We build treatment equipment for physiotherapy and spine clinics. They want a powered spinal traction chair that reclines into a table, for patients whose pain stops them from climbing onto a bench or lying straight.

1. We expect to sell 60 a year. Parts and labour should stay near €16,000 each.
2. A patient of up to 159 kg sits down upright and is brought flat under power within 90 s, without changing seats.
3. Lumbar pull reaches 1,000 N over at least 175 mm, and neck pull 350 N over at least 110 mm. Both follow measured force. No fault may pull more than 1,250 N or 500 N.
4. The pelvis can be set 15° sideways, 20° in twist, 15° knees-up, 8° knees-down and 80 mm fore and aft. The head, taken as 8 kg, can be set 25° sideways, 40° in twist, 25° forward, 15° back and 40 mm fore and aft. Each setting holds under treatment loads.
5. It fits patients whose skull base lies 680 to 900 mm above the seat, with chests 360 to 410 mm wide.
6. With the screen off, it passes a 900 mm clear doorway. It stays under 2,350 mm high, and under 2,650 mm long when flat.
7. It weighs at most 480 kg empty, rolls on clinic floors and locks in place.
8. It runs from a 230 V socket through an IEC 60320 C14 cord and draws no more than 350 W on its low-voltage side. It must suit approval to IEC 60601-1.
9. Patient and operator can each stop all motion. If power fails, staff can free the patient without tools.
10. It carries our 12-inch touchscreen, which has a VESA 75 mount, within the operator's reach. It also takes our 76 mm belts.

---

**What the patient's weight does**

A 159 kg patient weighs 1,560 N. I place the centre of mass 250 mm above the seat and 230 mm ahead of the back pad. The bad cases are sitting down on the seat's front edge, lifting the patient along the spine while upright, and lifting the pelvis while flat. The traction forces are smaller than these weights, so weight sizes the drives and structure, and force sensing protects the patient.

**A chair that tips, instead of a bench**

A flat bench with sliding sections is simpler, but the patient must climb onto it. I tip the whole chair about one axis, 780 mm above the floor, from 10° behind upright through 85°. The patient's centre of mass then moves from about 600 to 1,160 mm from the foot end, between castors at 170 and 1,590 mm.

One actuator of 10 kN pushes a crank below the axis. Its lever is 180 mm at both ends of travel and longer between, so it gives at least 1,800 N m. Upright, with the seat fully forward, the patient needs 1,560 × 0.45 = 700 N m. About 92 kg of seat hardware adds 410 N m, and the 100 mm shift another 220, or 1,330 N m in all. At the far end, 5° past flat and with both slides run up, the moment reverses to about (47 × 0.96 + 159 × 0.31 − 92 × 0.26) × 9.81 = 690 N m. The rod runs 330 mm at 5 mm/s, which takes 66 s.

Upright, the spars lie on two rubber buffers, which keep a patient's sitting-down load off the screw.

**Which movements deserve a motor**

The posture needs seven more adjustments besides recline, the two pulls and the seat's shift. Powering them all would add seven drives with sensors and control channels. They are set once per patient, so the cost aim makes them hand-set and locked.

The seat's shift stays powered, because it becomes a vertical lift when the chair is flat: (159 + 64) × 9.81 = 2,190 N against a 2,500 N actuator. That is the thinnest drive margin.

The lumbar actuator gives 4,500 N. Upright it lifts (159 + 92) × 9.81 × cos 10° = 2,420 N. The neck actuator gives 2,500 N against about 890 N for the head unit, the patient's head and the pull. Both could exceed the safe pull, so each works through a load cell with two separate bridges. Self-locking worms and screws hold all four axes without brakes.

**Two spars and two kinds of guide**

Two 100 × 50 × 5 tubes form the spine. Front-edge sitting bends each by about 860 N m, or 27 MPa. They turn on 30 mm stubs in sealed pillow blocks. At full actuator force each bearing takes about 4 kN. That gives 24 MPa at the stub's shoulder, 16 mm away, and 28 MPa at the root of its 45 mm collar, 62 mm away.

The lumbar carriage carries a long overhang, so it runs on two size 20 profile rails. Plain rods would have to span its stroke and bend. With blocks 180 mm apart, a patient on the front edge loads each by about 1,230 / 0.18 / 2 = 3.4 kN, against a rating of 17.8 kN. The carriage arms, 60 × 40 × 4, see about 51 MPa at the root. Two shorter rails inside them carry the shift sled.

The neck carriage must extend above its supports, so two 25 mm hardened rods slide through ball bushes in two milled plates. The lower bushes can float 0.5 mm across their bores until the rods have lined them up.

**Holding a twisted seat**

Seat tilt must resist the leaning patient, 1,560 × 0.72 × sin 20° = 384 N m, plus 343 N m from sitting on one edge. A friction clamp on a 60 mm shaft would need 727 / (0.15 × 0.03) = 160 kN of total contact force. A strut that locks at 10 kN does it on a 110 mm crank: its shortest lever is 98 mm, which holds 980 N m. Flexion gets the same crank and a similar strut, whose lever stays above 105 mm: 1,050 N m, against 1,560 × 0.35 = 546 N m from a patient on the front edge. Two identical aluminium blocks carry the two joints.

Rotation between them runs on two taper roller bearings. Flat and at 25° of twist, the patient loads it by 1,560 × 0.11 × sin 25° = 73 N m, to which the seat's own weight has still to be added. A split steel collar with a lever should hold about 200 N m, still to be tested. Hardened pins or a post in curved slots limit all three joints.

**Reaching the head from behind**

Side frames would block boarding, so an arch rises behind the head and carries the rotation joint above the crown. Side bend turns at the arch's foot, flexion behind the neck, and two rods give the fore-and-aft shift. The three turning joints use split collars on 30 mm seats.

Flexion is the hard one. With the head rest and neck bow fully forward, the bow turned over and the head tipped back, the rolls lie 249 mm from its axis, so 350 N makes 87 N m. Upright, the rolls also carry the head's 78 N, which adds 20 N m: 107 against an estimated 90. At 30° and without twist, the side bend must hold (26 × 0.3 + 8 × 0.17) × 9.81 × sin 30° = 45 N m of weight and 11 N m from the pull, against an estimated 65. At the brief's 25°, 40° and 40 mm together, with the bow fully forward, it sees 38 + 350 × 0.120 = 80 N m.

The neck bow turns over to lower its rolls by about 80 mm. With both slides, they reach 670 to 1,075 mm above the seat. For this the side bend's posts hold its axis 103 mm above the cantilever. At 43 mm, a 900 mm skull base would leave 115 mm of combined pull travel; at 103 mm it leaves 175.

**Taking the pull under the arms**

The frame resists lumbar traction through two underarm pads. Each post stands on a crank, which closes the pads from 458 to 322 mm apart, and the brackets swing outward for boarding. At 1,100 N in total, the worst lever is 155 mm: 550 × 155 / 785 = 109 MPa in a 20 mm stainless pin.

**Made for sixty a year**

Castings would need patterns for many different parts. Frames are therefore mild steel, sawn or laser-cut, welded and powder coated; rail seats are milled after welding. Most precise joint bodies are 6061 aluminium, milled or turned and anodised. Several bare parts near the patient, such as the neck bow, are stainless steel. The seat foam is moulded, simple pads are routed, and the one-off screen housing shape is printed in PETG.

**Power, stopping and cables**

The inlet, switch and 24 V, 350 W supply sit in a lidded bay at the frame's foot. All four motors together could draw 18 A × 24 V = 432 W, so the controller limits their sum. The stop button and the patient's hand switch each open both motor relays. A second processor watches force and current.

The cables of the supply and the lumbar drive climb inside the spars, and those from the base cross the recline axis in a slack loop. Other loops follow the carriages. The screen's lead unplugs at the far upright. A knob, which takes about 3 N m against the pivot's spring, then frees the arm, and it lifts off its column with the screen. Unplugged, the lead opens the stop loops, so no motor runs. Two red levers release the recline and both pulls through Bowden cables. The lumbar release lets the seat move only toward slack, so it cannot sink and hang the patient by the arms.

**Building and servicing it**

The base is built on its castors, then the frame is lowered in with its bearings. The gimbal is assembled on the bench and hung in the sled; seat, pads, neck carriage and arch follow. Covers and screen come last. Actuators hang on clipped pins, and the rear box unscrews to expose the controller.

**Check against the brief**

1. Volume: the processes suit 60 a year. Price: not costed, which must be done against the €16,000 before release; hand-set axes and welded mild steel serve it.
2. Patient and recline: met by calculation, 66 s.
3. Pull: met, 1,000 and 350 N. Travel in a straight posture, one pull at a time: neck met, 125 mm. For lumbar the head rest leaves at least 1,075 − 900 = 175 mm, but the underarm pads reach only 658 mm above the lowered seat. So 175 mm is met for armpits up to 658 − 175 = 483 mm above the seat, and missed for taller patients. They need longer underarm pins; how high do the buyer's patients' armpits lie? Missed at full seat angles, which need the seat 100 mm up: at most 100 mm lumbar remains, and a 900 mm skull base has only 1,075 − 100 − 900 = 75 mm of either pull. Full travel there needs 75 mm more lumbar stroke, 175 − 75 = 100 mm more neck stroke, longer underarm pins and a longer frame; does the buyer need both at once? Fault limits: to be tested; trips are planned at 1,100 and 410 N.
4. Angles and shifts: met, once the seat is raised 100 mm. Seat: ±20° tilt, ±25° twist, 20° knees-up, 10° down, 100 mm. Head: ±30°, ±45°, 30° forward, 20° back, 50 mm. Friction locks: head flexion missed, 107 against 90 N m, and side bend, 80 against 65; the others to be tested.
5. Fit: met, 670 to 1,075 mm and 322 to 458 mm.
6. Doorway: met, 812 mm wide with supports facing forward, once the screen is lifted off together with its arm, about 14 kg in all. Left on, the arm would make the chair about 1,010 mm wide. Height and length: met, about 2,170 mm high and 2,430 mm long with the neck run out.
7. Mass: estimated at 415 to 435 kg, to be weighed. On a level floor four castors share 594 kg, against 350 kg each; if one lifts off, another takes about 297 kg, too much for a 250 kg castor. The head locks, battery and step still add mass, but even at the limit it takes (480 + 159) / 2 = 320 kg. Rolling and locking: four 100 mm castors with total locks, to be tested on clinic floors.
8. Supply: met, C14 and 350 W. Approval: to be tested.
9. Stops: provided, to be tested. Release without power: met by the red levers in flatter poses, missed in steeper ones, where the seat stays put, and staff open the belts and underarm levers. A small battery must run the lumbar drive to slack in those poses; its place, its charging and what starts the run have still to be worked out.
10. Screen and belts: met, VESA 75 and 84 mm belt slots. Reach: met, with the screen's centre about 880 mm above the floor on three pivots that each turn 100°.

Several weak spots remain. The seat's front is about 710 mm high, so short patients need a step. This must be broad, lock to the base clear of the leg frame, and have a handrail. As the patient's feet come down over it, it must keep every drive off until it is taken away. Its latch, its switch and its place have still to be worked out. The leg frame passes close to the inner skirts, so recline runs only while its button is held, and a pressure-sensitive edge on the cover beside each skirt also stops it. The force at which it stops is to be tested. With all three seat angles at their ends, the pan can graze a carriage arm. Before release, the stop slots must be shortened, though not below the brief's angles, or the pan cut back until it clears. At the 410 N trip the head flexion lock sees up to 102 + 20 = 122 N m and may slip to its stop. Toothed locks for 500 × 0.249 = 125 N m plus the head's weight must replace this collar and the side bend's; their pitch, and how a lever draws them into mesh, have still to be worked out.

The model that follows doesn't have the toothed head locks, the battery or the step, which must be in it before release. Nor does it have the longer lumbar and neck strokes or the longer underarm pins, which await the buyer's answers.

design.py (build123d, millimetres) builds the pieces and their assembly, and ends with product, the parts list, where each made piece names the folder of its shop programs. Its other words: bodies: what moves as one, the first standing still; joins: how the copies of a body hold; joints: a tree, each at 0 in the pose drawn; stops: copies that meet at the end of a range; loops: pins that close a linkage; cables: drawn only; order: each copy with the way it comes from, and how far; show: about six seconds of the product at work; beside: lies by the product; carries: the load of its use; yearly: how many are made in a year; spec: the ratings, loads, sizes and flows of such a product; turn: leaves its place by turning; drives: what moves each axis; tools: tool points with their payload. Part 1 of 6:

FILE: design.py
"""Reclining spinal traction chair with four powered and seven hand-locked axes."""
import functools
import math

from build123d import *


X, Y, Z = Vector(1, 0, 0), Vector(0, 1, 0), Vector(0, 0, 1)
SIDES, SIDE_NAMES = (-1, 1), ("near", "far")
PITCH = {3: 0.5, 4: 0.7, 5: 0.8, 6: 1, 8: 1.25, 10: 1.5, 12: 1.75, 16: 1.5}  # M16 is the fine thread of the pedals' sockets
CLEAR = {3: 3.4, 4: 4.5, 5: 5.5, 6: 6.6, 8: 9, 10: 11, 12: 13.5}
SUNK = {6: (11, 7), 8: (14, 9)}  # counterbores for cap screws
FLAT_HEAD = 2.24  # a countersunk head, in diameters
LEAD_IN = 0.5
PLAY = 0.05  # taken off shafts that run or slip in their bores
TIGHT = 0.02
DOWEL_HOLE = {6: 5.98, 10: 9.97}  # undersize reamers for pressed dowels
SHIM_T = 1  # nominal; each shim is picked at fitting

# Base: x from the foot end, z from the floor
BASE_L, BASE_W, PLINTH_H, WELL_W, FLOOR_GAP = 1730, 760, 140, 380, 10
SKIRT_T, COVER_T, NOSE_R, TAIL_R = 3, 2, 55, 30
RAIL_W = (BASE_W - WELL_W) / 2
RAIL_Y = (BASE_W + WELL_W) / 4
DECK_T, DECK_X, DECK_W = 10, (60, 1698), RAIL_W - 2 * SKIRT_T
DECK_TOP = PLINTH_H - COVER_T
DECK_Z = DECK_TOP - DECK_T
BEAM, UPRIGHT = (100, 50, 4), (100, 50, 6)
BEAM_X, CROSS_X = (270, 1470), (1150, 1445)
BRACE, BRACE_RISE = (50, 50, 3), 460
SHROUD_Y, SHROUD_T = 277, 3
BEAM_Y = SHROUD_Y - BEAM[1] / 2
SHROUD_FRONT = [(495, DECK_TOP), (765, 425), (931, 755)]
SHROUD_NOTCH = [(983, 762), (995, 850)]
SHROUD_CROWN = [(1201, 832), (1432, 708)]
SHROUD_REAR = [(1605, 493), (1689, DECK_TOP)]
SHROUD_SCREWS = [(1070, 300), (1070, 368), (1070, 715)]
SHROUD_STUDS = [(610, 175), (1630, 175)]
SHROUD_TAB = (50, 55, 6)
COVER_SEAM = 708
NOSE_STUDS, TAIL_STUDS = [(235, -50), (235, 50), (670, 45)], [(750, 45), (1200, 45), (1490, 45)]
OUTER_SKIRT_SCREWS, INNER_SKIRT_SCREWS = (150, 630, 1110, 1590), (150, 450)
TIE, TIE_X, TIE_SCREWS, INNER_SKIRT_H, INNER_SKIRT_LEG = (20, 50), 14, (22, 48), 26, 35
SAFETY_EDGE, SAFETY_EDGE_AT = (12, 10, 430), (275, 200)  # on the nose covers, beside the inner skirts
CASTER_X, CASTER_Y, CASTER_PLATE, CASTER_HOLES = (170, 1590), 260, (100, 85, 3), (80, 60)
CASTER_WHEEL, CASTER_TRAIL, CASTER_PEDAL = (100, 40), 38, (135, 50, 45)  # pedal: reach into the well, width, drop
CRADLE_AT, CRADLE_W, CRADLE_H, CRADLE_DEPTH, CRADLE_HOOD, CRADLE_WALL = (1070, 530), 186, 300, 100, 126, 4
CRADLE_EDGE, CRADLE_BLEND = 4.5, 25
CRADLE_SCREWS, CRADLE_SPACER = (-55, 55), 12

# Recline axis; the chair's own frame has its origin on it, x rearward and z up the spine
PIVOT_X, PIVOT_Z, LEAN, RECLINE = 1050, 780, 10, 85
CHAIR = Pos(PIVOT_X, 0, PIVOT_Z) * Rot(0, LEAN, 0)
U = Vector(math.cos(math.radians(LEAN)), 0, -math.sin(math.radians(LEAN)))
V = U.cross(Y)
PILLOW_H, PILLOW_BOLTS, PILLOW_FOOT, PILLOW_RING = 42.9, 121, (165, 48, 17), (30, 40, 38)  # UCP206
SADDLE = (180, 60, 15)
UPRIGHT_TOP = PIVOT_Z - PILLOW_H - SADDLE[2]
ANCHOR = (CROSS_X[1], 190)  # recline actuator's fixed pin
CRANK = (46, -240)  # its pin on the chair
REST_V, REST_ARM, REST_BUFFER = -715, (70, 20), (40, 20, 23)  # upright, the spars lie on two buffers

# Actuators: stroke, closed length between the pins, motor diameter, motor length
ACTUATORS = {"Recline": (335, 522, 56, 120), "Lumbar": (200, 365, 56, 110), "Shift": (100, 230, 44, 80), "Neck": (125, 345, 44, 80)}
PIN_D, FORK_D, FORK_SLOT, FORK_DEPTH, ACTUATOR_TUBE, GEARBOX = 12, 32, 16.4, 24, 45, (28, 66)
LUG_T, LUG_R, LUG_BUSH = 15, 18, 14
CELL_D, CELL_L, EYE_STAND = 50, 50, 40  # in-line load cells and their rod ends
LUMBAR_TRAVEL, NECK_TRAVEL, SHIFT_RANGE = ACTUATORS["Lumbar"][0], ACTUATORS["Neck"][0], (-100, 0)

# Size 20 profile rails
GUIDE_H, GUIDE_PITCH, GUIDE_BLOCK, GUIDE_HOLES, GUIDE_SEAT, GUIDE_THREAD = 30, 60, (77.5, 44), (36, 32), 9, 6
GUIDE_W, RAIL_PAD, LANE_DEPTH = 20, (30, 8, 3), 2  # pad: width, height of the rail's seat, lip
LUMBAR_RAIL, LUMBAR_RAIL_V, LUMBAR_BLOCKS = 500, -395, (-600, -420)
SHIFT_RAIL, SHIFT_RAIL_U, SHIFT_BLOCKS = 340, -433, (-462, -322)

# Reclining frame
SPAR, SPAR_U, SPAR_Y, SPAR_V = (100, 50, 5), -90, 150, (-780, 625)
SPAR_FRONT, SPAR_REAR = SPAR_U - SPAR[0] / 2, SPAR_U + SPAR[0] / 2
SPAR_IN, SPAR_OUT = SPAR_Y - SPAR[1] / 2, SPAR_Y + SPAR[1] / 2
SPAR_PORTS, PORT_D, SMALL_PORT_D, LINK_PORT_D, TRAY_PORT_D = (-700, 30), 22, 20, 16, 35  # cable ways
FOOT, FOOT_FRONT, BAY_REAR, BAY_T, LID_T, LID_LAP = (40, 50, 4), -470, -170, 3, 2, 10
FOOT_V, FOOT_TOP = SPAR_V[0] + FOOT[0] / 2, SPAR_V[0] + FOOT[0]
LID_SCREWS = [(u, s * SPAR_Y) for s in SIDES for u in (FOOT_FRONT + 25, BAY_REAR - 25)]
SUPPLY, SUPPLY_AT, SUPPLY_HOLES, SUPPLY_THREAD, FAN_AT = (215, 115, 30), (-292, -45), (150, 50), 4, 55
INLET, INLET_Y, INLET_SCREWS, INLET_DEPTH = (27.5, 32), 65, 40, 24  # IEC 60320 C14 with fuse drawer
SWITCH, SWITCH_Y, SWITCH_DEPTH, EARTH_AT, LID_EARTH_AT = (28.7, 22), 0, 17, (-400, 100), (-340, 100)
CRANK_TUBE = (50, 50, 4)
PIVOT_PLATE_T, PIVOT_PLATE_R, PIVOT_PLATE_V, STUB_COLLAR = 15, 42, (-110, 42), 45
STUB_SHOULDER = BEAM_Y - 16
WEB_U, WEB_T, WEB_V, WEB_ARCH = -58, 6, (-150, 20), 45
BOND_AT = (-70, -20)  # earth bond from the web to the base
BAR, PAD_BARS, ARM_BAR_V, ARM_BAR_Y = 30, (45, 400), 100, 228
SHOULDER_PLATE, SHOULDER_V, SHOULDER_Y = (470, 120, 6), 584, 142
SHOULDER_NOTCH = (170, 12)  # a finger fits between it and the neck bow's stem
GUIDE_PLATES, GUIDE_PLATE_T, GUIDE_PLATE_U, GUIDE_PLATE_Y, EAR_SCREWS = (50, 435), 25, (-114, 75), 201, (-102, -62)
EAR_PAD_U, EAR_PAD_T, EAR_DOWEL_U = (-112, -52), 9, sum(EAR_SCREWS) / 2
ROD_D, ROD_U, ROD_Y, ROD_SLEEVE = 25, 30, 150, (45, 2)
BALL_BUSH, BALL_BUSH_FLANGE, BALL_BUSH_HOLES, BALL_BUSH_FLOAT = (40, 59), (50, 8), 36, 0.5  # LMK25
TRAY_U, TRAY_LIP, TRAY_V, TRAY_T = -70, -5, (80, 380), 4
BOX_U, BOX_V, BOX_T, BOX_SCREW_U, BOX_SCREWS = (-30, 175), (77, 433), 2, -20, (120, 340)
BOARD, BOARD_V, STANDOFF_H = (180, 200, 2.4), 262, 10
BOARD_HOLES = [(a * (BOARD[0] / 2 - 5), b * (BOARD[1] / 2 - 5)) for a in SIDES for b in (-1, 0, 1)]
PLUG_Y, POWER_PLUGS = BOARD[1] / 2 - 9, {"Lumbar": -62, "Neck": -29, "Shift": 4, "Recline": 37, "Supply": 68}
SIGNAL_PLUGS = {"Lumbar cell": -66, "Neck cell": -36, "Centre": -15, "Bolsters": 1, "Pedals": 20, "Patient": 38, "Edges": 50, "Screen": 62}
EMERGENCY_V = (495, 590)  # red levers on the far spar: the lower frees both pulls, the upper the recline
HAND_SWITCH, HAND_SWITCH_AT, HAND_PORT_V = (34, 24, 100), (125, 260), 130  # the patient's, parked on the box's far side
LUMBAR_PIN_V = FOOT_TOP + 35
NECK_PIN_V = GUIDE_PLATES[0] + GUIDE_PLATE_T + 35

# Pads: corner centres, corner radius, height, edge radius, screws
BOARD_T, VINYL, WRAP = 12, 1, 15
BACK_V, BACK_U = sum(PAD_BARS) / 2, SPAR_FRONT - BAR
PADS = {
    "back": ([(-80, -173), (80, -173), (80, 130), (10, 228), (-10, 228), (-80, 130)], 55, 70, 30, [(y, v - BACK_V) for y in (-55, 55) for v in PAD_BARS]),
    "shoulder": ([(-62, -25), (62, -25), (62, 25), (-62, 25)], 50, 84, 36, [(y, v) for y in (-62, 62) for v in (-30, 30)]),
    "head": ([(-22, -70), (22, -70), (22, 70), (-22, 70)], 50, 48, 24, [(0, -65), (-24, 65), (24, 65)]),
    "arm": ([(-28, -100), (28, -100), (28, 100), (-28, 100)], 24, 44, 16, [(u, v) for u in (-18, 18) for v in (-80, 45)]),
    "underarm": ([(-44, -3), (44, -3), (44, 3), (-44, 3)], 26, 62, 20, [(u, 0) for u in (-40, 40)]),
}
TEE_NUT = (7.7, 10.7, 19, 1.3)  # barrel, its length, flange, its thickness
PIPED, PIPING = ("shoulder", "arm"), (2, 3)  # piping in the seams: height, width
BELT_EYE, BELT_SLOT, RIB_EYE_AT, SEAT_EYE_U = (100, 25, 6), (80, 8), (-125, 290), -400  # for the 76 mm rib and pelvis belts

# Underarm supports. Each post stands on a crank: swung forward, the pads close from 458 to 322 apart, and further with the brackets toed in
POST_D, POST_COLLAR, POST_Y = 20, 25, 258
POST_U, UNDERARM_PIN_Y = SPAR_FRONT - BAR / 2, SPAR_OUT + BAR / 2
UNDERARM_CRANK, UNDERARM_DROP, UNDERARM_SWING, BAR_LEVER_Y = (80, 34, 15), 75, 90, 213  # crank: stop edge, width, thickness
UNDERARM_CRANK_V = ARM_BAR_V + BAR / 2 + UNDERARM_DROP
BRACKET_T, BRACKET_U, BRACKET_V, BRACKET_BOLT, BRACKET_SCREW = 30, (-360, -118), (348, 418), (-131, 391), (-192, 360)
BRACKET_NOTCH, POST_PLAY, POST_WASHER = (32.6, 16), 0.3, (28, 3)  # the post's screw head meets the notch's walls
UNDERARM_U, ARM_PAD_AT = -242, (-332, 286)
ARM_PLATE, ARM_SPACER, ARM_SPACER_V, ARM_SPACER_SCREWS = (70, 220, 6), (50, 40, 24), 375, (-15, 15)
BOLSTER_D, BOLSTER_V, BOLSTER_U, BOLSTER_EDGE, BOLSTER_SOCKET = 120, (55, 318), -237, 16, 40
# A bolster hangs loose on a thumb screw, and comes off for a small patient. If the seat or a hip lifts it, the sensor over its rod stops the seat
BOLSTER_LIFT, THUMB_HEAD, SENSOR, SENSOR_GAP, SENSOR_PORT_V = 4, (24, 5), (6.5, 12), 0.5, 412
BOLSTER_TOP, BOLSTER_SCREW_V = BRACKET_V[0] + BOLSTER_SOCKET, BRACKET_V[0] + BOLSTER_SOCKET / 2
END_CAP = (40, 4)

# Lumbar carriage and shift sled
CARRIAGE_T, CARRIAGE_V, TONGUE_W = 12, (-710, -380), 120  # at its lowest, a finger's 25 stay free over the bay lid and its screws
CARRIAGE_HOLDS = [(s * 40, v) for s in SIDES for v in (-620, -400)]  # screw the plate down for milling
CARRIAGE_U = SPAR_FRONT - RAIL_PAD[1] - GUIDE_H - CARRIAGE_T + LANE_DEPTH
LUMBAR_CELL_V = LUMBAR_PIN_V + ACTUATORS["Lumbar"][1] + EYE_STAND
HANGER_V = LUMBAR_CELL_V + CELL_L
ARM, ARM_FRONT, ARM_Y, GUSSET = (60, 40, 4), -603, 145, (108, 245, 10)
ARM_V = CARRIAGE_V[0] + ARM[0] / 2
SLED_Y = ARM_Y - ARM[1] / 2 - RAIL_PAD[1] - GUIDE_H - SHIM_T
SLED_T, SLED_H, SLED_SCREWS, WALL_T, SLED_FRONT = 10, 60, (-18, 18), 25, -578
SHIFT_Y = 62

# Seat gimbal: tilt and flexion share one block and one crank, which a locking strut holds; rotation has a lock collar
GIMBAL_U, TILT_V, FLEX_V = -360, -650, -430
TILT_RANGE, TURN_RANGE, FLEX_RANGE = (-20, 20), (-25, 25), (-10, 20)
BLOCK_L, BLOCK_W, BLOCK_FACE, BLOCK_BACK, BLOCK_SCREWS = 140, 100, 38, 52, (76, 68)
JOURNAL, LOCK_SEAT, BUSH = 40, 60, (40, 44, 26, 53, 2)  # bush: bore, outside, length, flange, its thickness
BLOCK_END = BLOCK_L / 2 + BUSH[4]
# 10 kN in a strut holds 1000 N m. Freed, the struts damp the seat; the flexion strut pulls the knees up with 65 N m, which balances the empty seat when upright
STRUT, STRUT_TUBE, STRUT_ROD, STRUT_FORK, STRUT_JAW = (80, 200), (35, 28, 160), 14, 24, 32  # stroke, closed length; diameter, from, to
STRUT_CRANK_R, STRUT_CRANK_T, STRUT_JOGGLE, STRUT_SCREWS, STRUT_DOWEL_Y, STRUT_BOSS = 110, 40, (55, 70), (52, 76), 41, 15
TILT_STRUT_U, FLEX_STRUT_Y = GIMBAL_U - BLOCK_L / 2 - STRUT_CRANK_T + LUG_T / 2, STRUT_CRANK_T - BLOCK_L / 2 - 1.5 * LUG_T
TILT_ANCHOR, TILT_ANCHOR_H, SEAT_TUBE, SEAT_TUBE_AT, FLEX_LUG_DROP = (236, 70), 40, (50, 4), (-602, -290), 60
RELEASE, RELEASE_AT, RELEASE_SCREWS = (30, 60, 22), (-400, 155), (-20, 20)
DETENT_R, DIMPLE_D, DIMPLE_DEPTH, PLUNGER_L = 42, 4, 1, 40  # a switching plunger finds the centre of each seat joint
# 100 N on the rotation's lever draws its collar shut with 12 kN, and the collar holds about 200 N m
COLLAR_T, COLLAR_R, COLLAR_EAR, COLLAR_LOBE, COLLAR_LEVER, COLLAR_SCREWS, SLIT = 30, 46, (66, 63), 72, 50, [(-40, -24), (-40, 24)], 2
SEAT_LEVER_L = 150
STOP_PIN, STOP_PIN_L, STOP_SUNK, STOP_R, STOP_DEPTH = 10, 30, 22, 38, 8
WALL_REACH = 55
SLED_REAR = GIMBAL_U + BLOCK_END
DRUM_D, DRUM_H, TAPER_BEARING, NUT_ROOM, NUT_ROOM_D = 130, 70, (40, 68, 19), 12, 80  # 32008; room for the nut's socket
DRUM_SEAM = (48, 2, 1)  # height, width, depth
TURN_STOP, TURN_STOP_R, TURN_STOP_DEPTH = 20, 58, 10
DRUM_V = TILT_V + BLOCK_FACE
FLANGE, SPIGOT = (104, 140, 15), 12
FLANGE_V = FLEX_V - BLOCK_FACE - FLANGE[2]
CHEEK_Y, CHEEK_DROP, CHEEK_R, CHEEK_SCREWS = -105, 60, 38, (-35, 35)
SEAT_PLATE, SEAT_PLATE_U, SEAT_PLATE_V, SEAT_SCREWS = (190, 410, 15), -385, -290, (-450, -350)

# Seat, about the centre of its knee bend
KNEE, KNEE_ANGLE, PAN_R, PAN_T, CUSHION_R = (-590, -298), 81.5, 53, 4, 120
SEAT_W, SEAT_L, CALF_L, SEAT_CORNER, SEAT_EDGE = 440, 288, 420, 45, 25
RIB_T, RIB_Y, RIB_CALF, RIB_L = 20, 188, 35, 385
LEG_D, LEG_WALL, LEG_BEND, LEG_SPAN = 40, 2, 80, (108, 480)
ROLLER_AT, ROLLER_D, ROLLER_Y, AXLE_D, STEM_T = (-860, -812), 100, (45, 165), 25, 15
STRAP_W, STRAP_T, STRAP_AT, STRAP_TAILS, BUCKLE, BUCKLE_BAR, BUCKLE_Y = 76, 2, 310, (40, 240), (92, 40, 4), 6, -80
STRAP_RIVET, STRAP_RIVET_Y, ROLLER_WASHER = (12, 4), -135, (44, 4)
SEAT = CHAIR * Pos(KNEE[0], 0, KNEE[1])
ROOF = SEAT * Rot(0, -KNEE_ANGLE / 2, 0)  # z halves the knee
CALF = SEAT * Rot(0, -KNEE_ANGLE, 0)  # z out of the calf pad, -x down it

# Neck carriage and head unit
CROSSHEAD, CROSSHEAD_Y, CROSSHEAD_V, SOCKET = 60, 180, 545, 45
CANTILEVER, CANTILEVER_END = (80, 80, 4), 433
CANTILEVER_TOP = CROSSHEAD_V + CROSSHEAD
KEEL = [(0, 0), (195, 0), (158, -72), (70, -62), (20, -45)]
OVERRUN = 30  # at the end of the stroke a finger still fits between the rods' caps and the bushes
ROD_V = (GUIDE_PLATES[0] - BALL_BUSH_FLANGE[1] - NECK_TRAVEL - OVERRUN, CROSSHEAD_V + SOCKET)
# The side bend's stop catches the whole head unit, so it has the same pin as the seat's stops
BEND_V, BEND_RANGE, BEND_POST_W, BEND_FRONT, BEND_TOPS = 708, (-30, 30), 60, 95, (48, 30)
PIN_JOURNAL, PIN_SEAT, SMALL_BUSH = 20, 30, (20, 23, 11.5, 30, 1.5)
# 100 N on a 78 mm lever holds about 65 N m in one of the head's collars, on the nod's 108 mm lever 90 N m
SMALL_COLLAR_T, SMALL_EAR, SMALL_LEVER, SMALL_TAIL, SMALL_SCREWS = 26, (39, 50), 27, (22, 58), (30, 48)
SMALL_STOP, SMALL_STOP_L, SMALL_STOP_SUNK, SMALL_STOP_R, SMALL_STOP_DEPTH, LEVER_SLEEVE = 6, 24, 17, 21, 7, 30
HEAD_LEVER_L, NOD_LEVER_L = 78, 108
ARCH_T, ARCH_FOOT, ARCH_HEEL, ARCH_KNEE_V, ARCH_TIP = 40, (170, 320), 26, 750, -135
ARCH_OUTER, ARCH_INNER, ARCH_RIM, ARCH_RECESS = ((25, 928), 255), ((12, 937), 158), 13, 4
ARCH_HOLE, ARCH_HOLES = 32, [(-78, 1139), (-5, 1139), (66, 1133), (222, 968), (222, 903), (222, 838), (222, 773)]
ARCH_EYE, ARCH_EYE_AT = 6, (273, 903)
CROWN_U, CROWN_V, CROWN_R, CROWN_FORK, CROWN_SCREWS, TWIST_RANGE = -207, (1055, 1145), 67, (102, 72), (1108, 1132), (-45, 45)
CROWN_SCREW_D = 10  # the two screws clamp the fork on the arch against the whole pull
CROWN_BEARING, CROWN_FLOOR, CROWN_STOP_R = (20, 47, 14), 8, 36  # 6204
CAP_D, CAP_V, CAP_WALL = 124, (1182, 1235), 6
HUB_W, HUB_T, HUB_REAR, HUB_SCREWS = 70, 25, -85, (-120, -100)
HUB_V = CROWN_V[0] - 1 - HUB_T
YOKE_T, YOKE_POST, YOKE_ARM, YOKE_TAIL, YOKE_TAIL_V, YOKE_BOSS = 30, (-130, -90), (935, 965), (97, 135), 772, 32
YOKE_THROAT = [(-130, 975), (-173, 855)]  # the head plate tips back into it
HANDLE_SCREWS, GRIP, GRIP_U = (48, 74), (160, 40), 5
HANDLE_OUTER, HANDLE_INNER = [(-80, 1054), (20, 1042), (112, 965)], [(35, 965), (-25, 1012), (-80, 1026)]
NOD_U, NOD_V, NOD_RANGE, HEAD_SHIFT = -150, 795, (-20, 30), 50
HEAD_CHEEK_U, HEAD_CHEEK_V, HEAD_CHEEK_Y, SLIDE_V, SLIDE_D, SLIDE_KNOB_U = (-47, 35), (-32, 70), 43, 45, 16, -20
NOD_GRIP_W, NOD_GRIP_V, NOD_GRIP_SCREWS = 58, (-62, 32), (0, 21)
SLIDE_Y = HEAD_CHEEK_Y + WALL_T / 2
HEAD_PLATE_T, HEAD_PLATE_W, HEAD_PLATE_V, HEAD_PAD_V = 8, 140, (757, 965), 877
HEAD_PLATE_U = NOD_U + HEAD_CHEEK_U[0]
HEAD_EAR_Y, HEAD_SLOT, HEAD_SLOT_AT = 88, (6, 40), (78, 932)  # for the forehead strap
# Two screws close the neck rolls under the skull, from 130 to 95 apart
BOW_D, BOW_R, BOW_V, BOW_Y, BOW_REACH, BOW_TILT, BOW_BOSS = 14, 28, 732, 108, 60, 34, (25, 16)
NECK_ROLL, NECK_TAPER, NECK_KNOB, NECK_TURNS = (58, 35, 8, 3), 20, (46, 25, 18), 10  # roll: diameter, length, radii of its tip and back
NECK_CORE, NECK_HUB, NECK_LAND, NECK_STUD = (38, 22, 27), (24, 3), 6, (65, 15)  # core: root, tip, length; stud: length, of which in the core
# The bow slides on a stem. Drawn right out, it turns over, and the rolls lie 80 lower: in all, 670 to 1075 above the seat
BOW_STEM, BOW_FLATS, BOW_GROOVE, BOW_COLLAR, BOW_COPE, BOW_SLIDE = 18, 16, (15, 10), (22, 15), 5, 45
BOW_SOCKET, BOW_SCREW_Y, BOW_LEVER, BOW_LEVER_AT = (60, 30, 40), 21, (25, 65), 28
STALK_V, STALK_Y, STALK_REACH, STALK_RISE, STRAP_CLAMP = 895, (34, 200), 88, 100, (34, 28, 44)

# Screen arm
COLUMN_AT, COLUMN_WALL, SWING_Z = (925, 340), 4, 570
SCREEN_TAB, SCREEN_SOCKET = (30, 32), (1014, BEAM_Y - 40, SWING_Z + 15)  # beside the far upright
BARREL_D, BARREL_H, STUD_H, FLAT, ARM_BUSH = 55, 90, 100, 24.5, (25, 28, 16.5, 35, 1.5)
ARM_RANGE, ARM_STOP, ARM_STOP_L, ARM_STOP_SUNK, ARM_STOP_R, ARM_STOP_DEPTH = (-100, 0), 6, 20, 14.5, 21.5, 5
# A disc spring presses each pivot's keyed washer on a friction washer with 1550 N: 15 N m, or 30 N at the stop button
FRICTION_WASHER, KEYED_WASHER, DISC_SPRING, KEY_FLAT, KEY_L = (35.5, 48, 2), (50, 3), (25.4, 50, 1.25, 1.65), 10.5, 5
LINK, LINK_1, LINK_2 = (50, 25, 2), (330, 155, 20), (385, 166)  # length, heading, slope
ELBOW_RISE, LINK_SEAT, SWIVEL_RISE, NECK_L, SCREEN_HEADING = 65, 62, 28, 80, 270
SCREEN, SCREEN_WALL, SCREEN_R, SCREEN_LID_T, SCREEN_DROP = (384, 254, 45), 4, 18, 3, 38
PANEL, PANEL_X, PANEL_GLASS, GLASS_T, VESA, VESA_PLATE = (304, 214), -20, (258, 160), 2, 75, (100, 125, 5)
BUTTON_X, STOP_BUTTON_Y, BUTTON_YS, BUTTON_HOLE = 160, 84, (40, 0, -40, -80), 16.2
SCREEN_SCREWS = [(a * (SCREEN[0] / 2 - 10), b * (SCREEN[1] / 2 - 10)) for a in SIDES for b in SIDES]
PEDAL, PEDAL_AT, SOCKET_AT, SOCKET_Y, SOCKET_H = (130, 90), [(1640, -70), (1640, 70)], (CROSS_X[1] + 10, 150), 20, 22


def at(x, y, z, up=Z, along=None):
    """A place whose z axis points along up and whose x axis points along along."""
    if along is None:
        along = Y * up.X if abs(up.X) > 0.9 else X
    return Plane((x, y, z), along, up).location


def polar(length, degrees):
    return Vector(length * math.cos(math.radians(degrees)), length * math.sin(math.radians(degrees)))


def grid(dx, dy):
    return [(a * dx / 2, b * dy / 2) for a in SIDES for b in SIDES]


def rail_holes(length):
    count = int((length - 14) // GUIDE_PITCH) + 1
    return [GUIDE_PITCH * (k - (count - 1) / 2) for k in range(count)]


def outline(points, radius=0, plane=Plane.XY):
    """A polygon; a third number at a corner is its own radius."""
    face = Face(Wire.make_polygon([p[:2] for p in points]))
    for point in points:
        if r := point[2] if len(point) > 2 else radius:
            face = face.fillet_2d(r, [face.vertices().sort_by_distance(point[:2])[0]])
    return plane * (face if face.normal_at().Z > 0 else -face)


def slab(x0, x1, y0, y1, radius=0):
    return outline([(x0, y0), (x1, y0), (x1, y1), (x0, y1)], radius)


def half_section(points):
    return outline(points, plane=Plane.XZ)


def tube_section(size):
    w, h, wall = size
    with BuildSketch() as section:
        RectangleRounded(w, h, 2 * wall)
        RectangleRounded(w - 2 * wall, h - 2 * wall, wall, mode=Mode.SUBTRACT)
    return section.sketch


def stepped(steps, bore=0, edge=1):
    """Half section of a shaft from z = 0: steps are (diameter, length), with a lead-in at each free edge."""
    points, z = [(bore / 2, 0)], 0
    for k, (d, length) in enumerate(steps):
        r = d / 2
        points += [(r - edge, z), (r, z + edge)] if k == 0 or steps[k - 1][0] < d - 3 * edge else [(r, z)]
        z += length
        points += [(r, z - edge), (r - edge, z)] if k == len(steps) - 1 or steps[k + 1][0] < d - 3 * edge else [(r, z)]
    return half_section(points + [(bore / 2, z)])


def pierce(places, profile):
    """Cuts a round hole of that half section at each place, into the face whose normal is the place's z."""
    tool = Solid.revolve(half_section(profile), 360, Axis.Z)
    with Locations(*places):
        add(tool, mode=Mode.SUBTRACT)


def drilled(places, d, depth, blind=False):
    pierce(places, [(0, 0), (d / 2, 0), (d / 2, -depth), (0, -depth - 0.3 * d * blind)])


def tapped(places, d, depth):
    """A blind thread, with the tap drill's run-out under it."""
    core, end = round(d - PITCH[d] + 0.01, 1), depth + 3 * PITCH[d]
    pierce(places, [(0, 0), (d / 2, 0), (d / 2, -depth), (core / 2, -depth), (core / 2, -end), (0, -end - 0.3 * core)])


def counterbored(places, d, depth):
    drilled(places, *SUNK[d])
    drilled(places, CLEAR[d], depth)


def countersunk(places, d, depth):
    """For the head of ISO 10642."""
    r, head = CLEAR[d] / 2, FLAT_HEAD * d / 2
    pierce(places, [(0, 0), (head, 0), (r, r - head), (r, -depth), (0, -depth)])


def bored(places, d, depth, through=True):
    r = d / 2
    far = [(r, LEAD_IN - depth), (r + LEAD_IN, -depth)] if through else [(r, -depth)]
    pierce(places, [(0, 0), (r + LEAD_IN, 0), (r, -LEAD_IN), *far, (0, -depth)])


def stop_slot(z, radius, middle, span, pin):
    """The curved slot, about the direction middle, whose ends a pin meets at the ends of span."""
    slack = math.degrees(0.25 / radius)
    with BuildSketch(Plane.XY.offset(z)) as slot:
        with BuildLine(mode=Mode.PRIVATE) as path:
            CenterArc((0, 0), radius, middle + span[0] + slack, span[1] - span[0] - 2 * slack)
        SlotArc(path.edge(), pin + 0.5)
    return slot.sketch


def sheet_path(start, heading, runs, t):
    """Section of a folded sheet: runs are straight lengths and (angle, inner radius) bends; the metal lies to the left."""
    point, right, left = Vector(*start), [], []
    for run in runs:
        side = polar(t, heading + 90)
        if isinstance(run, tuple):
            angle, radius = run
            reach = radius + t if angle > 0 else -radius
            centre = point + polar(reach, heading + 90)
            arc = lambda r: Edge.make_three_point_arc(*(centre - polar(r, heading + 90 + angle * f) for f in (0, 0.5, 1)))
            right.append(arc(reach))
            left.append(arc(reach - t))
            heading += angle
            point = centre - polar(reach, heading + 90)
        else:
            end = point + polar(run, heading)
            right.append(Edge.make_line(point, end))
            left.append(Edge.make_line(point + side, end + side))
            point = end
    ends = [Edge.make_line(right[0] @ 0, left[0] @ 0), Edge.make_line(right[-1] @ 1, left[-1] @ 1)]
    return Plane.XZ * Face(Wire(right + left + ends))


def bent_rod(points, radius, d, wall=0):
    with BuildPart() as rod:
        with BuildLine() as path:
            FilletPolyline(*points, radius=radius)
        with BuildSketch(Plane(points[0], z_dir=Vector(points[1]) - Vector(points[0]))):
            Circle(d / 2)
            if wall:
                Circle(d / 2 - wall, mode=Mode.SUBTRACT)
        sweep(path=path.wire())
    return rod.part


def plain_tube(size, length):
    with BuildPart() as tube:
        extrude(tube_section(size), length)
    return tube.part


def plain_ring(bore, outside, length, edge=0.3):
    with BuildPart() as ring:
        revolve(stepped([(outside, length)], bore, edge))
    return ring.part


# ---------------------------------------------------------------- base

NOSE_PATH = ((COVER_T, FLOOR_GAP), 90, [PLINTH_H - FLOOR_GAP - NOSE_R, (-90, NOSE_R - COVER_T), COVER_SEAM - NOSE_R], COVER_T)
TAIL_PATH = ((COVER_SEAM + 1, DECK_TOP), 0, [BASE_L - TAIL_R - COVER_SEAM - 1, (-90, TAIL_R - COVER_T), PLINTH_H - FLOOR_GAP - TAIL_R], COVER_T)
COVER_W, COVER_INSET, STUD_HOLE, STUD_CLEAR = DECK_W - 1, SHROUD_Y + SHROUD_T + 1 - RAIL_Y, 5, 5.8


def make_deck():
    """-y is its inner side."""
    with BuildPart() as deck:
        extrude(slab(*DECK_X, -DECK_W / 2, DECK_W / 2, 3), DECK_T)
        drilled([at(x + a, CASTER_Y - RAIL_Y + b, DECK_T) for x in CASTER_X for a, b in grid(*CASTER_HOLES)], 8, DECK_T)
        drilled([at(x, y, DECK_T) for x, y in NOSE_STUDS + TAIL_STUDS], STUD_CLEAR, DECK_T)
        tapped([at(x, DECK_W / 2, DECK_T / 2, Y) for x in OUTER_SKIRT_SCREWS], 5, 11)
        tapped([at(x, -DECK_W / 2, DECK_T / 2, -Y) for x in INNER_SKIRT_SCREWS], 5, 11)
    return deck.part


def make_base_beam():
    return plain_tube(BEAM, BEAM_X[1] - BEAM_X[0])


def make_cross_beam():
    return plain_tube(BEAM, 2 * BEAM_Y - BEAM[1])


def make_upright():
    """Both sides are tapped, so that one piece serves left and right."""
    heights = [z for _, z in SHROUD_SCREWS] + [CRADLE_AT[1] + z for z in CRADLE_SCREWS]
    with BuildPart() as upright:
        extrude(tube_section(UPRIGHT), UPRIGHT_TOP - DECK_TOP)
        drilled([at(CRADLE_AT[0] - PIVOT_X, s * UPRIGHT[1] / 2, z - DECK_TOP, Y * s) for s in SIDES for z in heights], 6, UPRIGHT[2])
    return upright.part


def mitred_tube(size, length, start, end):
    """A tube along z whose ends slope by those angles across its width."""
    a, b = (size[0] * math.tan(math.radians(angle)) for angle in (start, end))
    with BuildPart() as tube:
        extrude(Pos(0, 0, -size[0]) * tube_section(size), length + 2 * size[0])
        extrude(half_section([(-size[0], -a), (size[0], a), (size[0], length + b), (-size[0], length - b)]), size[1], both=True, mode=Mode.INTERSECT)
    return tube.part


BRACE_L = BRACE_RISE * math.sqrt(2)


def make_brace():
    return mitred_tube(BRACE, BRACE_L, -45, 45)


def make_saddle():
    with BuildPart() as saddle:
        extrude(slab(-SADDLE[0] / 2, SADDLE[0] / 2, -SADDLE[1] / 2, SADDLE[1] / 2, 5), SADDLE[2])
        drilled([at(s * PILLOW_BOLTS / 2, (SADDLE[1] - BEAM[1]) / 2, SADDLE[2]) for s in SIDES], 12, SADDLE[2])
    return saddle.part


def lug(foot, height, bore=PIN_D + 0.1):
    """An actuator's lug, with the pin at the origin and its foot at y = -height."""
    with BuildSketch() as shape:
        with BuildLine():
            crown = CenterArc((0, 0), LUG_R, 0, 180)
            Polyline(crown @ 1, (-foot / 2, -height), (foot / 2, -height), crown @ 0)
        make_face()
        Circle(bore / 2, mode=Mode.SUBTRACT)
    return shape.sketch


def make_anchor_lug():
    with BuildPart() as part:
        extrude(lug(BEAM[1] - 8, ANCHOR[1] - DECK_Z, LUG_BUSH), LUG_T)
    return part.part


def make_rest_arm():
    """Its buffer is the origin, and +x is welded to a base beam."""
    (height, t), root, nose = REST_ARM, BEAM_Y - BEAM[1] / 2 - SPAR_Y, REST_BUFFER[0] / 2 + 5
    with BuildPart() as arm:
        extrude(outline([(root, -height / 2), (root, height / 2), (-nose, nose, 15), (-nose, -nose, 15)]), t)
        drilled([at(0, 0, t)], 8, t)
    return arm.part


def make_shroud_tab():
    with BuildPart() as tab:
        w, h, t = SHROUD_TAB
        extrude(outline([(-w / 2, 0), (w / 2, 0), (w / 2, h, 10), (-w / 2, h, 10)]), t)
        drilled([at(0, SHROUD_STUDS[0][1] - DECK_TOP, t)], STUD_CLEAR, t)
    return tab.part


def make_socket_tab():
    """For the M16 x 1.5 panel threads of the pedals' sockets"""
    with BuildPart() as tab:
        extrude(outline([(-40, 0), (40, 0), (40, 2 * SOCKET_H, 8), (-40, 2 * SOCKET_H, 8)]), SHROUD_TAB[2])
        drilled([at(s * SOCKET_Y, SOCKET_H, SHROUD_TAB[2]) for s in SIDES], 16, SHROUD_TAB[2])
    return tab.part


def make_screen_tab():
    """For the panel thread of the screen's socket; +x is welded to the far upright"""
    w, h = SCREEN_TAB
    with BuildPart() as tab:
        extrude(outline([(-w / 2, -h / 2, 8), (w / 2, -h / 2), (w / 2, h / 2), (-w / 2, h / 2, 8)]), SHROUD_TAB[2])
        drilled([at(0, 0, SHROUD_TAB[2])], 16, SHROUD_TAB[2])
    return tab.part


def skirt(corners, screws):
    with BuildPart() as plate:
        extrude(outline([(0, PLINTH_H, NOSE_R), (0, FLOOR_GAP), *corners], 2), SKIRT_T)
        drilled([at(x, DECK_Z + DECK_T / 2, SKIRT_T) for x in screws], CLEAR[5], SKIRT_T)
    return plate.part


def make_outer_skirt():
    return skirt([(BASE_L, FLOOR_GAP), (BASE_L, PLINTH_H, TAIL_R)], OUTER_SKIRT_SCREWS)


def make_inner_skirt():
    """A shallow band, under which the front castor's pedal stands out into the well."""
    length, low = SHROUD_FRONT[0][0], PLINTH_H - INNER_SKIRT_H
    with BuildPart() as plate:
        add(skirt([(INNER_SKIRT_LEG, FLOOR_GAP), (INNER_SKIRT_LEG, low, 30), (length, low), (length, PLINTH_H)], INNER_SKIRT_SCREWS))
        drilled([at(TIE_X, z, SKIRT_T) for z in TIE_SCREWS], CLEAR[8], SKIRT_T)
    return plate.part


def make_front_tie():
    with BuildPart() as tie:
        Box(*TIE, WELL_W)
        tapped([at(0, z - FLOOR_GAP - TIE[1] / 2, s * WELL_W / 2, Z * s) for s in SIDES for z in TIE_SCREWS], 8, 15)
    return tie.part


def rail_cover(side, path, notch, studs):
    with BuildPart() as cover:
        extrude(sheet_path(*path), COVER_W / 2, both=True)
        extrude(slab(*notch, side * COVER_INSET, -side * RAIL_W), PLINTH_H, mode=Mode.SUBTRACT)
        drilled([at(x, side * y, PLINTH_H) for x, y in studs], STUD_HOLE, COVER_T)
    return cover.part


def make_nose_cover(side):
    return rail_cover(side, NOSE_PATH, (SHROUD_FRONT[0][0] - 1, BASE_L), NOSE_STUDS)


def make_tail_cover(side):
    with BuildPart() as cover:
        add(rail_cover(side, TAIL_PATH, (0, SHROUD_REAR[1][0] + 1), TAIL_STUDS))
        if side > 0:  # for the screen's column
            drilled([at(COLUMN_AT[0], COLUMN_AT[1] - RAIL_Y, PLINTH_H)], BARREL_D + 8, COVER_T)
    return cover.part


def make_shroud():
    with BuildPart() as shroud:
        with BuildSketch() as fin:
            with BuildLine():
                ThreePointArc(*SHROUD_FRONT)
                Polyline(SHROUD_FRONT[-1], *SHROUD_NOTCH)
                ThreePointArc(SHROUD_NOTCH[-1], *SHROUD_CROWN)
                ThreePointArc(SHROUD_CROWN[-1], *SHROUD_REAR)
                Line(SHROUD_REAR[-1], SHROUD_FRONT[0])
            make_face()
            fillet([fin.vertices().sort_by_distance(p)[0] for p in (SHROUD_FRONT[-1], *SHROUD_NOTCH)], 12)
        extrude(amount=SHROUD_T, dir=Z)
        drilled([at(x, z, SHROUD_T) for x, z in SHROUD_SCREWS + [(CRADLE_AT[0], CRADLE_AT[1] + v) for v in CRADLE_SCREWS]], CLEAR[6], SHROUD_T)
        drilled([at(x, z, SHROUD_T) for x, z in SHROUD_STUDS], STUD_HOLE, SHROUD_T)
    return shroud.part


def make_cradle():
    """A hooded pocket of self-skinning foam on the shroud."""
    def ring(inset, z, taper=0):
        w, h = CRADLE_W - 2 * inset - taper, CRADLE_H - 2 * inset - 2 * taper
        return outline([(-w / 2, -h / 2, 62 - inset), (w / 2, -h / 2, 62 - inset), (w / 2, h / 2, 76 - inset), (-w / 2, h / 2, 76 - inset)], plane=Plane.XY.offset(z))

    half, rim, over = CRADLE_H / 2, 4 * CRADLE_WALL, CRADLE_HOOD + 10
    scoop = [(-half, CRADLE_DEPTH), (-75, CRADLE_DEPTH, 20), (-45, CRADLE_DEPTH - 22, 30), (45, CRADLE_DEPTH - 22, 30), (70, CRADLE_HOOD, 20), (half, CRADLE_HOOD), (half, over), (-half, over)]
    with BuildPart() as cradle:
        loft([ring(0, 0), ring(0, over, 24)])
        loft([ring(rim, 2 * CRADLE_WALL, 22), ring(rim - 4, over, 24)], mode=Mode.SUBTRACT)
        fillet(cradle.faces().filter_by(Plane.XY).sort_by(Axis.Z)[1].edges(), CRADLE_BLEND)
        extrude(outline(scoop, plane=Plane.YZ), CRADLE_W, both=True, mode=Mode.SUBTRACT)
        fillet(cradle.edges().filter_by(lambda e: e.bounding_box().min.Z > CRADLE_DEPTH / 2 and e.bounding_box().size.Y > 0.01), CRADLE_EDGE)
        drilled([at(0, v, 2 * CRADLE_WALL) for v in CRADLE_SCREWS], CRADLE_SPACER - 0.5, 2 * CRADLE_WALL)
    return cradle.part


# ---------------------------------------------------------------- reclining frame

def make_spar(side):
    """The holes under its pads clear the taps and reamers."""
    with BuildPart() as spar:
        extrude(Pos(0, 0, SPAR_V[0]) * tube_section(SPAR), SPAR_V[1] - SPAR_V[0])
        drilled([at(-SPAR[0] / 2, 0, LUMBAR_RAIL_V + v, -X) for v in rail_holes(LUMBAR_RAIL)], CLEAR[6], SPAR[2])
        drilled([at(EAR_DOWEL_U - SPAR_U, side * SPAR[1] / 2, v + GUIDE_PLATE_T / 2, Y * side) for v in GUIDE_PLATES], CLEAR[8], SPAR[2])
        drilled([at(0, -side * SPAR[1] / 2, v, -Y * side) for v in SPAR_PORTS], PORT_D, SPAR[2])
        if side > 0:
            drilled([at(u, SPAR[1] / 2, v, Y) for v in EMERGENCY_V for u in RELEASE_SCREWS], 5, SPAR[2])
    return spar.part


def make_rail_pad(length):
    """The rail's seat, z = 0, and the lip that it is pushed against are milled after welding."""
    w, seat, lip = RAIL_PAD
    section = [(-w / 2, -seat), (w / 2, -seat), (w / 2, lip), (GUIDE_W / 2, lip), (GUIDE_W / 2, 0), (-w / 2, 0)]
    with BuildPart() as pad:
        extrude(outline(section, plane=Plane.YZ), length / 2, both=True)
        drilled([at(x, 0, 0) for x in rail_holes(length)], 5, seat)
    return pad.part


def make_ear_pad():
    """Welded to a spar and then faced, it gives a guide plate its seat, threads and dowel."""
    with BuildPart() as pad:
        extrude(slab(*EAR_PAD_U, -GUIDE_PLATE_T / 2, GUIDE_PLATE_T / 2), EAR_PAD_T)
        drilled([at(u, 0, EAR_PAD_T) for u in EAR_SCREWS], 8, EAR_PAD_T)
        drilled([at(EAR_DOWEL_U, 0, EAR_PAD_T)], DOWEL_HOLE[SMALL_STOP], EAR_PAD_T)
    return pad.part


def make_ear_shim():
    with BuildPart() as shim:
        extrude(slab(*EAR_PAD_U, -GUIDE_PLATE_T / 2, GUIDE_PLATE_T / 2, 2), SHIM_T)
        drilled([at(u, 0, SHIM_T) for u in (*EAR_SCREWS, EAR_DOWEL_U)], CLEAR[8], SHIM_T)
    return shim.part


def make_foot_tube():
    with BuildPart() as tube:
        extrude(tube_section(FOOT), SPAR_FRONT - FOOT_FRONT)
        drilled([at(FOOT[0] / 2, 0, u - FOOT_FRONT, X) for u, y in LID_SCREWS if y > 0], 4, FOOT[2])
    return tube.part


def make_foot_cross_tube():
    return plain_tube(FOOT, 2 * SPAR_IN)


def make_inlet_plate():
    with BuildPart() as plate:
        extrude(slab(-SPAR_OUT, SPAR_OUT, -FOOT[0] / 2, FOOT[0] / 2, 5), BAY_T)
        for y, (w, h), r in ((INLET_Y, INLET, 1.5), (SWITCH_Y, SWITCH, 0.4)):
            extrude(slab(y - w / 2, y + w / 2, -h / 2, h / 2, r), BAY_T, mode=Mode.SUBTRACT)
        drilled([at(INLET_Y + s * INLET_SCREWS / 2, 0, BAY_T) for s in SIDES], 3, BAY_T)
    return plate.part


def vents(xs, ys, length):
    with BuildSketch() as slots:
        with Locations(*[(x, y) for x in xs for y in ys]):
            SlotOverall(length, 4)
    return slots.sketch


def make_bay_wall():
    """Its slots are the bay's drain when the chair is reclined."""
    with BuildPart() as plate:
        extrude(slab(-SPAR_IN, SPAR_IN, BAY_T - FOOT[0] / 2, FOOT[0] / 2), BAY_T)
        extrude(vents((-90, -35, 20), (-8, 1, 10), 46), BAY_T, mode=Mode.SUBTRACT)
        drilled([at(INLET_Y, 0, BAY_T)], SMALL_PORT_D, BAY_T)
    return plate.part


def make_bay_floor():
    with BuildPart() as plate:
        extrude(slab(FOOT_FRONT, BAY_REAR, -SPAR_IN, SPAR_IN), BAY_T)
        extrude(vents((SUPPLY_AT[0] - 28, SUPPLY_AT[0] + 32, SUPPLY_AT[0] + 90), range(28, 113, 12), 46), BAY_T, mode=Mode.SUBTRACT)
        drilled([at(SUPPLY_AT[0] + a, SUPPLY_AT[1] + b, BAY_T) for a, b in grid(*SUPPLY_HOLES)], CLEAR[4], BAY_T)
        drilled([at(*EARTH_AT, BAY_T)], 5, BAY_T)
    return plate.part


def make_bay_lid():
    """Closed, and lapping over the walls, so that what is spilt runs off outside."""
    with BuildPart() as lid:
        extrude(slab(FOOT_FRONT - BAY_T - LID_LAP, BAY_REAR + LID_LAP, -SPAR_Y - 15, SPAR_Y + 15, 5), LID_T)
        drilled([at(u, y, LID_T) for u, y in LID_SCREWS], CLEAR[4], LID_T)
        drilled([at(*LID_EARTH_AT, LID_T)], CLEAR[5], LID_T)
    return lid.part


def make_crank_tube():
    return plain_tube(CRANK_TUBE, 2 * SPAR_OUT)


def make_crank_lug():
    with BuildPart() as part:
        extrude(lug(CRANK_TUBE[0] - 8, CRANK[0] - SPAR_REAR - CRANK_TUBE[0], LUG_BUSH), LUG_T)
    return part.part


def make_lumbar_lug():
    with BuildPart() as part:
        extrude(lug(FOOT[1] - 8, LUMBAR_PIN_V - FOOT_TOP), LUG_T)
    return part.part


def make_pivot_plate():
    low, high = PIVOT_PLATE_V
    with BuildPart() as plate:
        extrude(outline([(SPAR_FRONT + 15, low, 8), (SPAR_REAR - 10, low, 20), (PIVOT_PLATE_R, -30, 30), (PIVOT_PLATE_R, high, 30), (SPAR_FRONT + 15, high, 8)]), PIVOT_PLATE_T)
        drilled([at(0, 0, PIVOT_PLATE_T)], PILLOW_RING[0] + 0.3, PIVOT_PLATE_T)
    return plate.part


def make_pivot_stub():
    with BuildPart() as stub:
        revolve(stepped([(PILLOW_RING[0], PIVOT_PLATE_T), (STUB_COLLAR, STUB_SHOULDER - SPAR_OUT - PIVOT_PLATE_T), (PILLOW_RING[0] - TIGHT, PILLOW_RING[2])]))
    return stub.part


def make_frame_web():
    with BuildPart() as web:
        with BuildSketch():
            with BuildLine():
                arch = ThreePointArc((-SPAR_IN, WEB_V[0]), (0, WEB_V[0] + WEB_ARCH), (SPAR_IN, WEB_V[0]))
                Polyline(arch @ 1, (SPAR_IN, WEB_V[1]), (-SPAR_IN, WEB_V[1]), arch @ 0)
            make_face()
        extrude(amount=WEB_T, dir=Z)
        drilled([at(*BOND_AT, WEB_T)], 6, WEB_T)
    return web.part


def make_pad_bar():
    with BuildPart() as bar:
        Box(BAR, BAR, 2 * SPAR_OUT)
        drilled([at(BAR / 2, 0, y, X) for y in {y for y, _ in PADS["back"][4]}], CLEAR[6], BAR)
    return bar.part


def make_underarm_bar():
    """Each end is a slit clamp, which a lever on the +x side draws shut."""
    with BuildPart() as bar:
        Box(BAR, BAR, 2 * ARM_BAR_Y)
        drilled([at(0, BAR / 2, s * UNDERARM_PIN_Y, Y) for s in SIDES], POST_D, BAR)
        for way, d in ((1, CLEAR[10]), (-1, 10)):
            drilled([at(way * BAR / 2, 0, s * BAR_LEVER_Y, X * way) for s in SIDES], d, BAR / 2)
        with Locations(*[(0, 0, s * ARM_BAR_Y) for s in SIDES]):
            Box(SLIT, BAR, 2 * (ARM_BAR_Y - UNDERARM_PIN_Y), mode=Mode.SUBTRACT)
    return bar.part


def make_belt_eye():
    """y = 0 is welded on."""
    length, height, t = BELT_EYE
    with BuildPart() as eye:
        with BuildSketch():
            add(outline([(-length / 2, 0), (length / 2, 0), (length / 2, height, 10), (-length / 2, height, 10)]))
            with Locations((0, height / 2)):
                SlotOverall(BELT_SLOT[0] + BELT_SLOT[1] / 2, BELT_SLOT[1], mode=Mode.SUBTRACT)
        extrude(amount=t)
    return eye.part

def make_shoulder_plate():
    (w, h, t), (notch, depth) = SHOULDER_PLATE, SHOULDER_NOTCH
    half = [(w / 2, -h / 2, 35), (w / 2, h / 2, 35), (notch / 2 + depth, h / 2, 10), (notch / 2, h / 2 - depth, 10)]
    with BuildPart() as plate:
        extrude(outline(half + [(-y, v, r) for y, v, r in reversed(half)]), t)
        drilled([at(s * SHOULDER_Y + y, v, t) for s in SIDES for y, v in PADS["shoulder"][4]], CLEAR[6], t)
    return plate.part


def channel_path(width, leg, t):
    """A channel that stands open toward +z, with its back on z = 0."""
    return (-width / 2, leg), -90, [leg - 2 * t, (90, t), width - 4 * t, (90, t), leg - 2 * t], t


TRAY_PATH = channel_path(2 * SPAR_IN, TRAY_LIP - TRAY_U, TRAY_T)
BOX_PATH = channel_path(2 * (SPAR_IN + BOX_T), BOX_U[1] - BOX_U[0], BOX_T)
TRAY_MID, BOX_MID, TRAY_PORT = sum(TRAY_V) / 2, sum(BOX_V) / 2, (75, 120)


def make_controller_tray():
    with BuildPart() as tray:
        extrude(sheet_path(*TRAY_PATH), (TRAY_V[1] - TRAY_V[0]) / 2, both=True)
        drilled([at(a, BOARD_V - TRAY_MID + b, TRAY_T) for a, b in BOARD_HOLES], 3, TRAY_T)
        drilled([at(s * TRAY_PORT[0], TRAY_PORT[1] - TRAY_MID, TRAY_T) for s in SIDES], TRAY_PORT_D, TRAY_T)
        drilled([at(s * SPAR_IN, v - TRAY_MID, BOX_SCREW_U - TRAY_U, X * s) for s in SIDES for v in BOX_SCREWS], 4, TRAY_T)
    return tray.part


def make_rear_box():
    with BuildPart() as box:
        extrude(sheet_path(*BOX_PATH), (BOX_V[1] - BOX_V[0]) / 2, both=True)
        drilled([at(s * (SPAR_IN + BOX_T), v - BOX_MID, BOX_U[1] - BOX_SCREW_U, X * s) for s in SIDES for v in BOX_SCREWS], CLEAR[4], BOX_T)
        drilled([at(-SPAR_IN - BOX_T, HAND_PORT_V - BOX_MID, BOX_U[1] - HAND_SWITCH_AT[0], -X)], LINK_PORT_D, BOX_T)
    return box.part


def make_box_end():
    depth = BOX_U[1] - BOX_T - GUIDE_PLATE_U[1] - 2
    with BuildPart() as plate:
        extrude(outline([(-depth, -SPAR_IN), (0, -SPAR_IN, 3), (0, SPAR_IN, 3), (-depth, SPAR_IN)]), BOX_T)
        extrude(vents((-depth / 2,), range(-90, 91, 15), 56), BOX_T, mode=Mode.SUBTRACT)
    return plate.part


def guide_plate(bore):
    (front, rear), inside = GUIDE_PLATE_U, SPAR_OUT + EAR_PAD_T + SHIM_T
    half = [(SPAR_REAR, inside, 9.5), (front, inside, 2), (front, GUIDE_PLATE_Y, 8), (rear, GUIDE_PLATE_Y, 15)]
    with BuildPart() as plate:
        extrude(outline(half + [(u, -y, r) for u, y, r in reversed(half)]), GUIDE_PLATE_T)
        bored([at(ROD_U, s * ROD_Y, GUIDE_PLATE_T) for s in SIDES], bore, GUIDE_PLATE_T)
        drilled([at(ROD_U + a, s * ROD_Y + b, GUIDE_PLATE_T) for s in SIDES for a, b in grid(BALL_BUSH_HOLES, BALL_BUSH_HOLES)], 5, GUIDE_PLATE_T)
        drilled([at(u, s * GUIDE_PLATE_Y, GUIDE_PLATE_T / 2, Y * s) for s in SIDES for u in EAR_SCREWS], CLEAR[8], GUIDE_PLATE_Y - inside)
        drilled([at(EAR_DOWEL_U, s * GUIDE_PLATE_Y, GUIDE_PLATE_T / 2, Y * s) for s in SIDES], SMALL_STOP + TIGHT, GUIDE_PLATE_Y - inside)
    return plate.part


NECK_LUG_SCREWS = (-16, 16)


def make_lower_guide_plate():
    """Its ball bushes float in their bores until the rods have lined them up."""
    with BuildPart() as plate:
        add(guide_plate(BALL_BUSH[0] + BALL_BUSH_FLOAT))
        drilled([at(ROD_U + u, 0, GUIDE_PLATE_T) for u in NECK_LUG_SCREWS], CLEAR[6], GUIDE_PLATE_T)
    return plate.part


def make_upper_guide_plate():
    with BuildPart() as plate:
        add(guide_plate(BALL_BUSH[0]))
        drilled([at(ROD_U, 0, GUIDE_PLATE_T)], CELL_D + 8, GUIDE_PLATE_T)
    return plate.part


def make_rod_sleeve():
    """Covers a guide rod between the plates; the ball bushes centre it."""
    d, wall = ROD_SLEEVE
    return plain_ring(d - 2 * wall, d, GUIDE_PLATES[1] - GUIDE_PLATES[0] - GUIDE_PLATE_T - 0.5, 0.01)
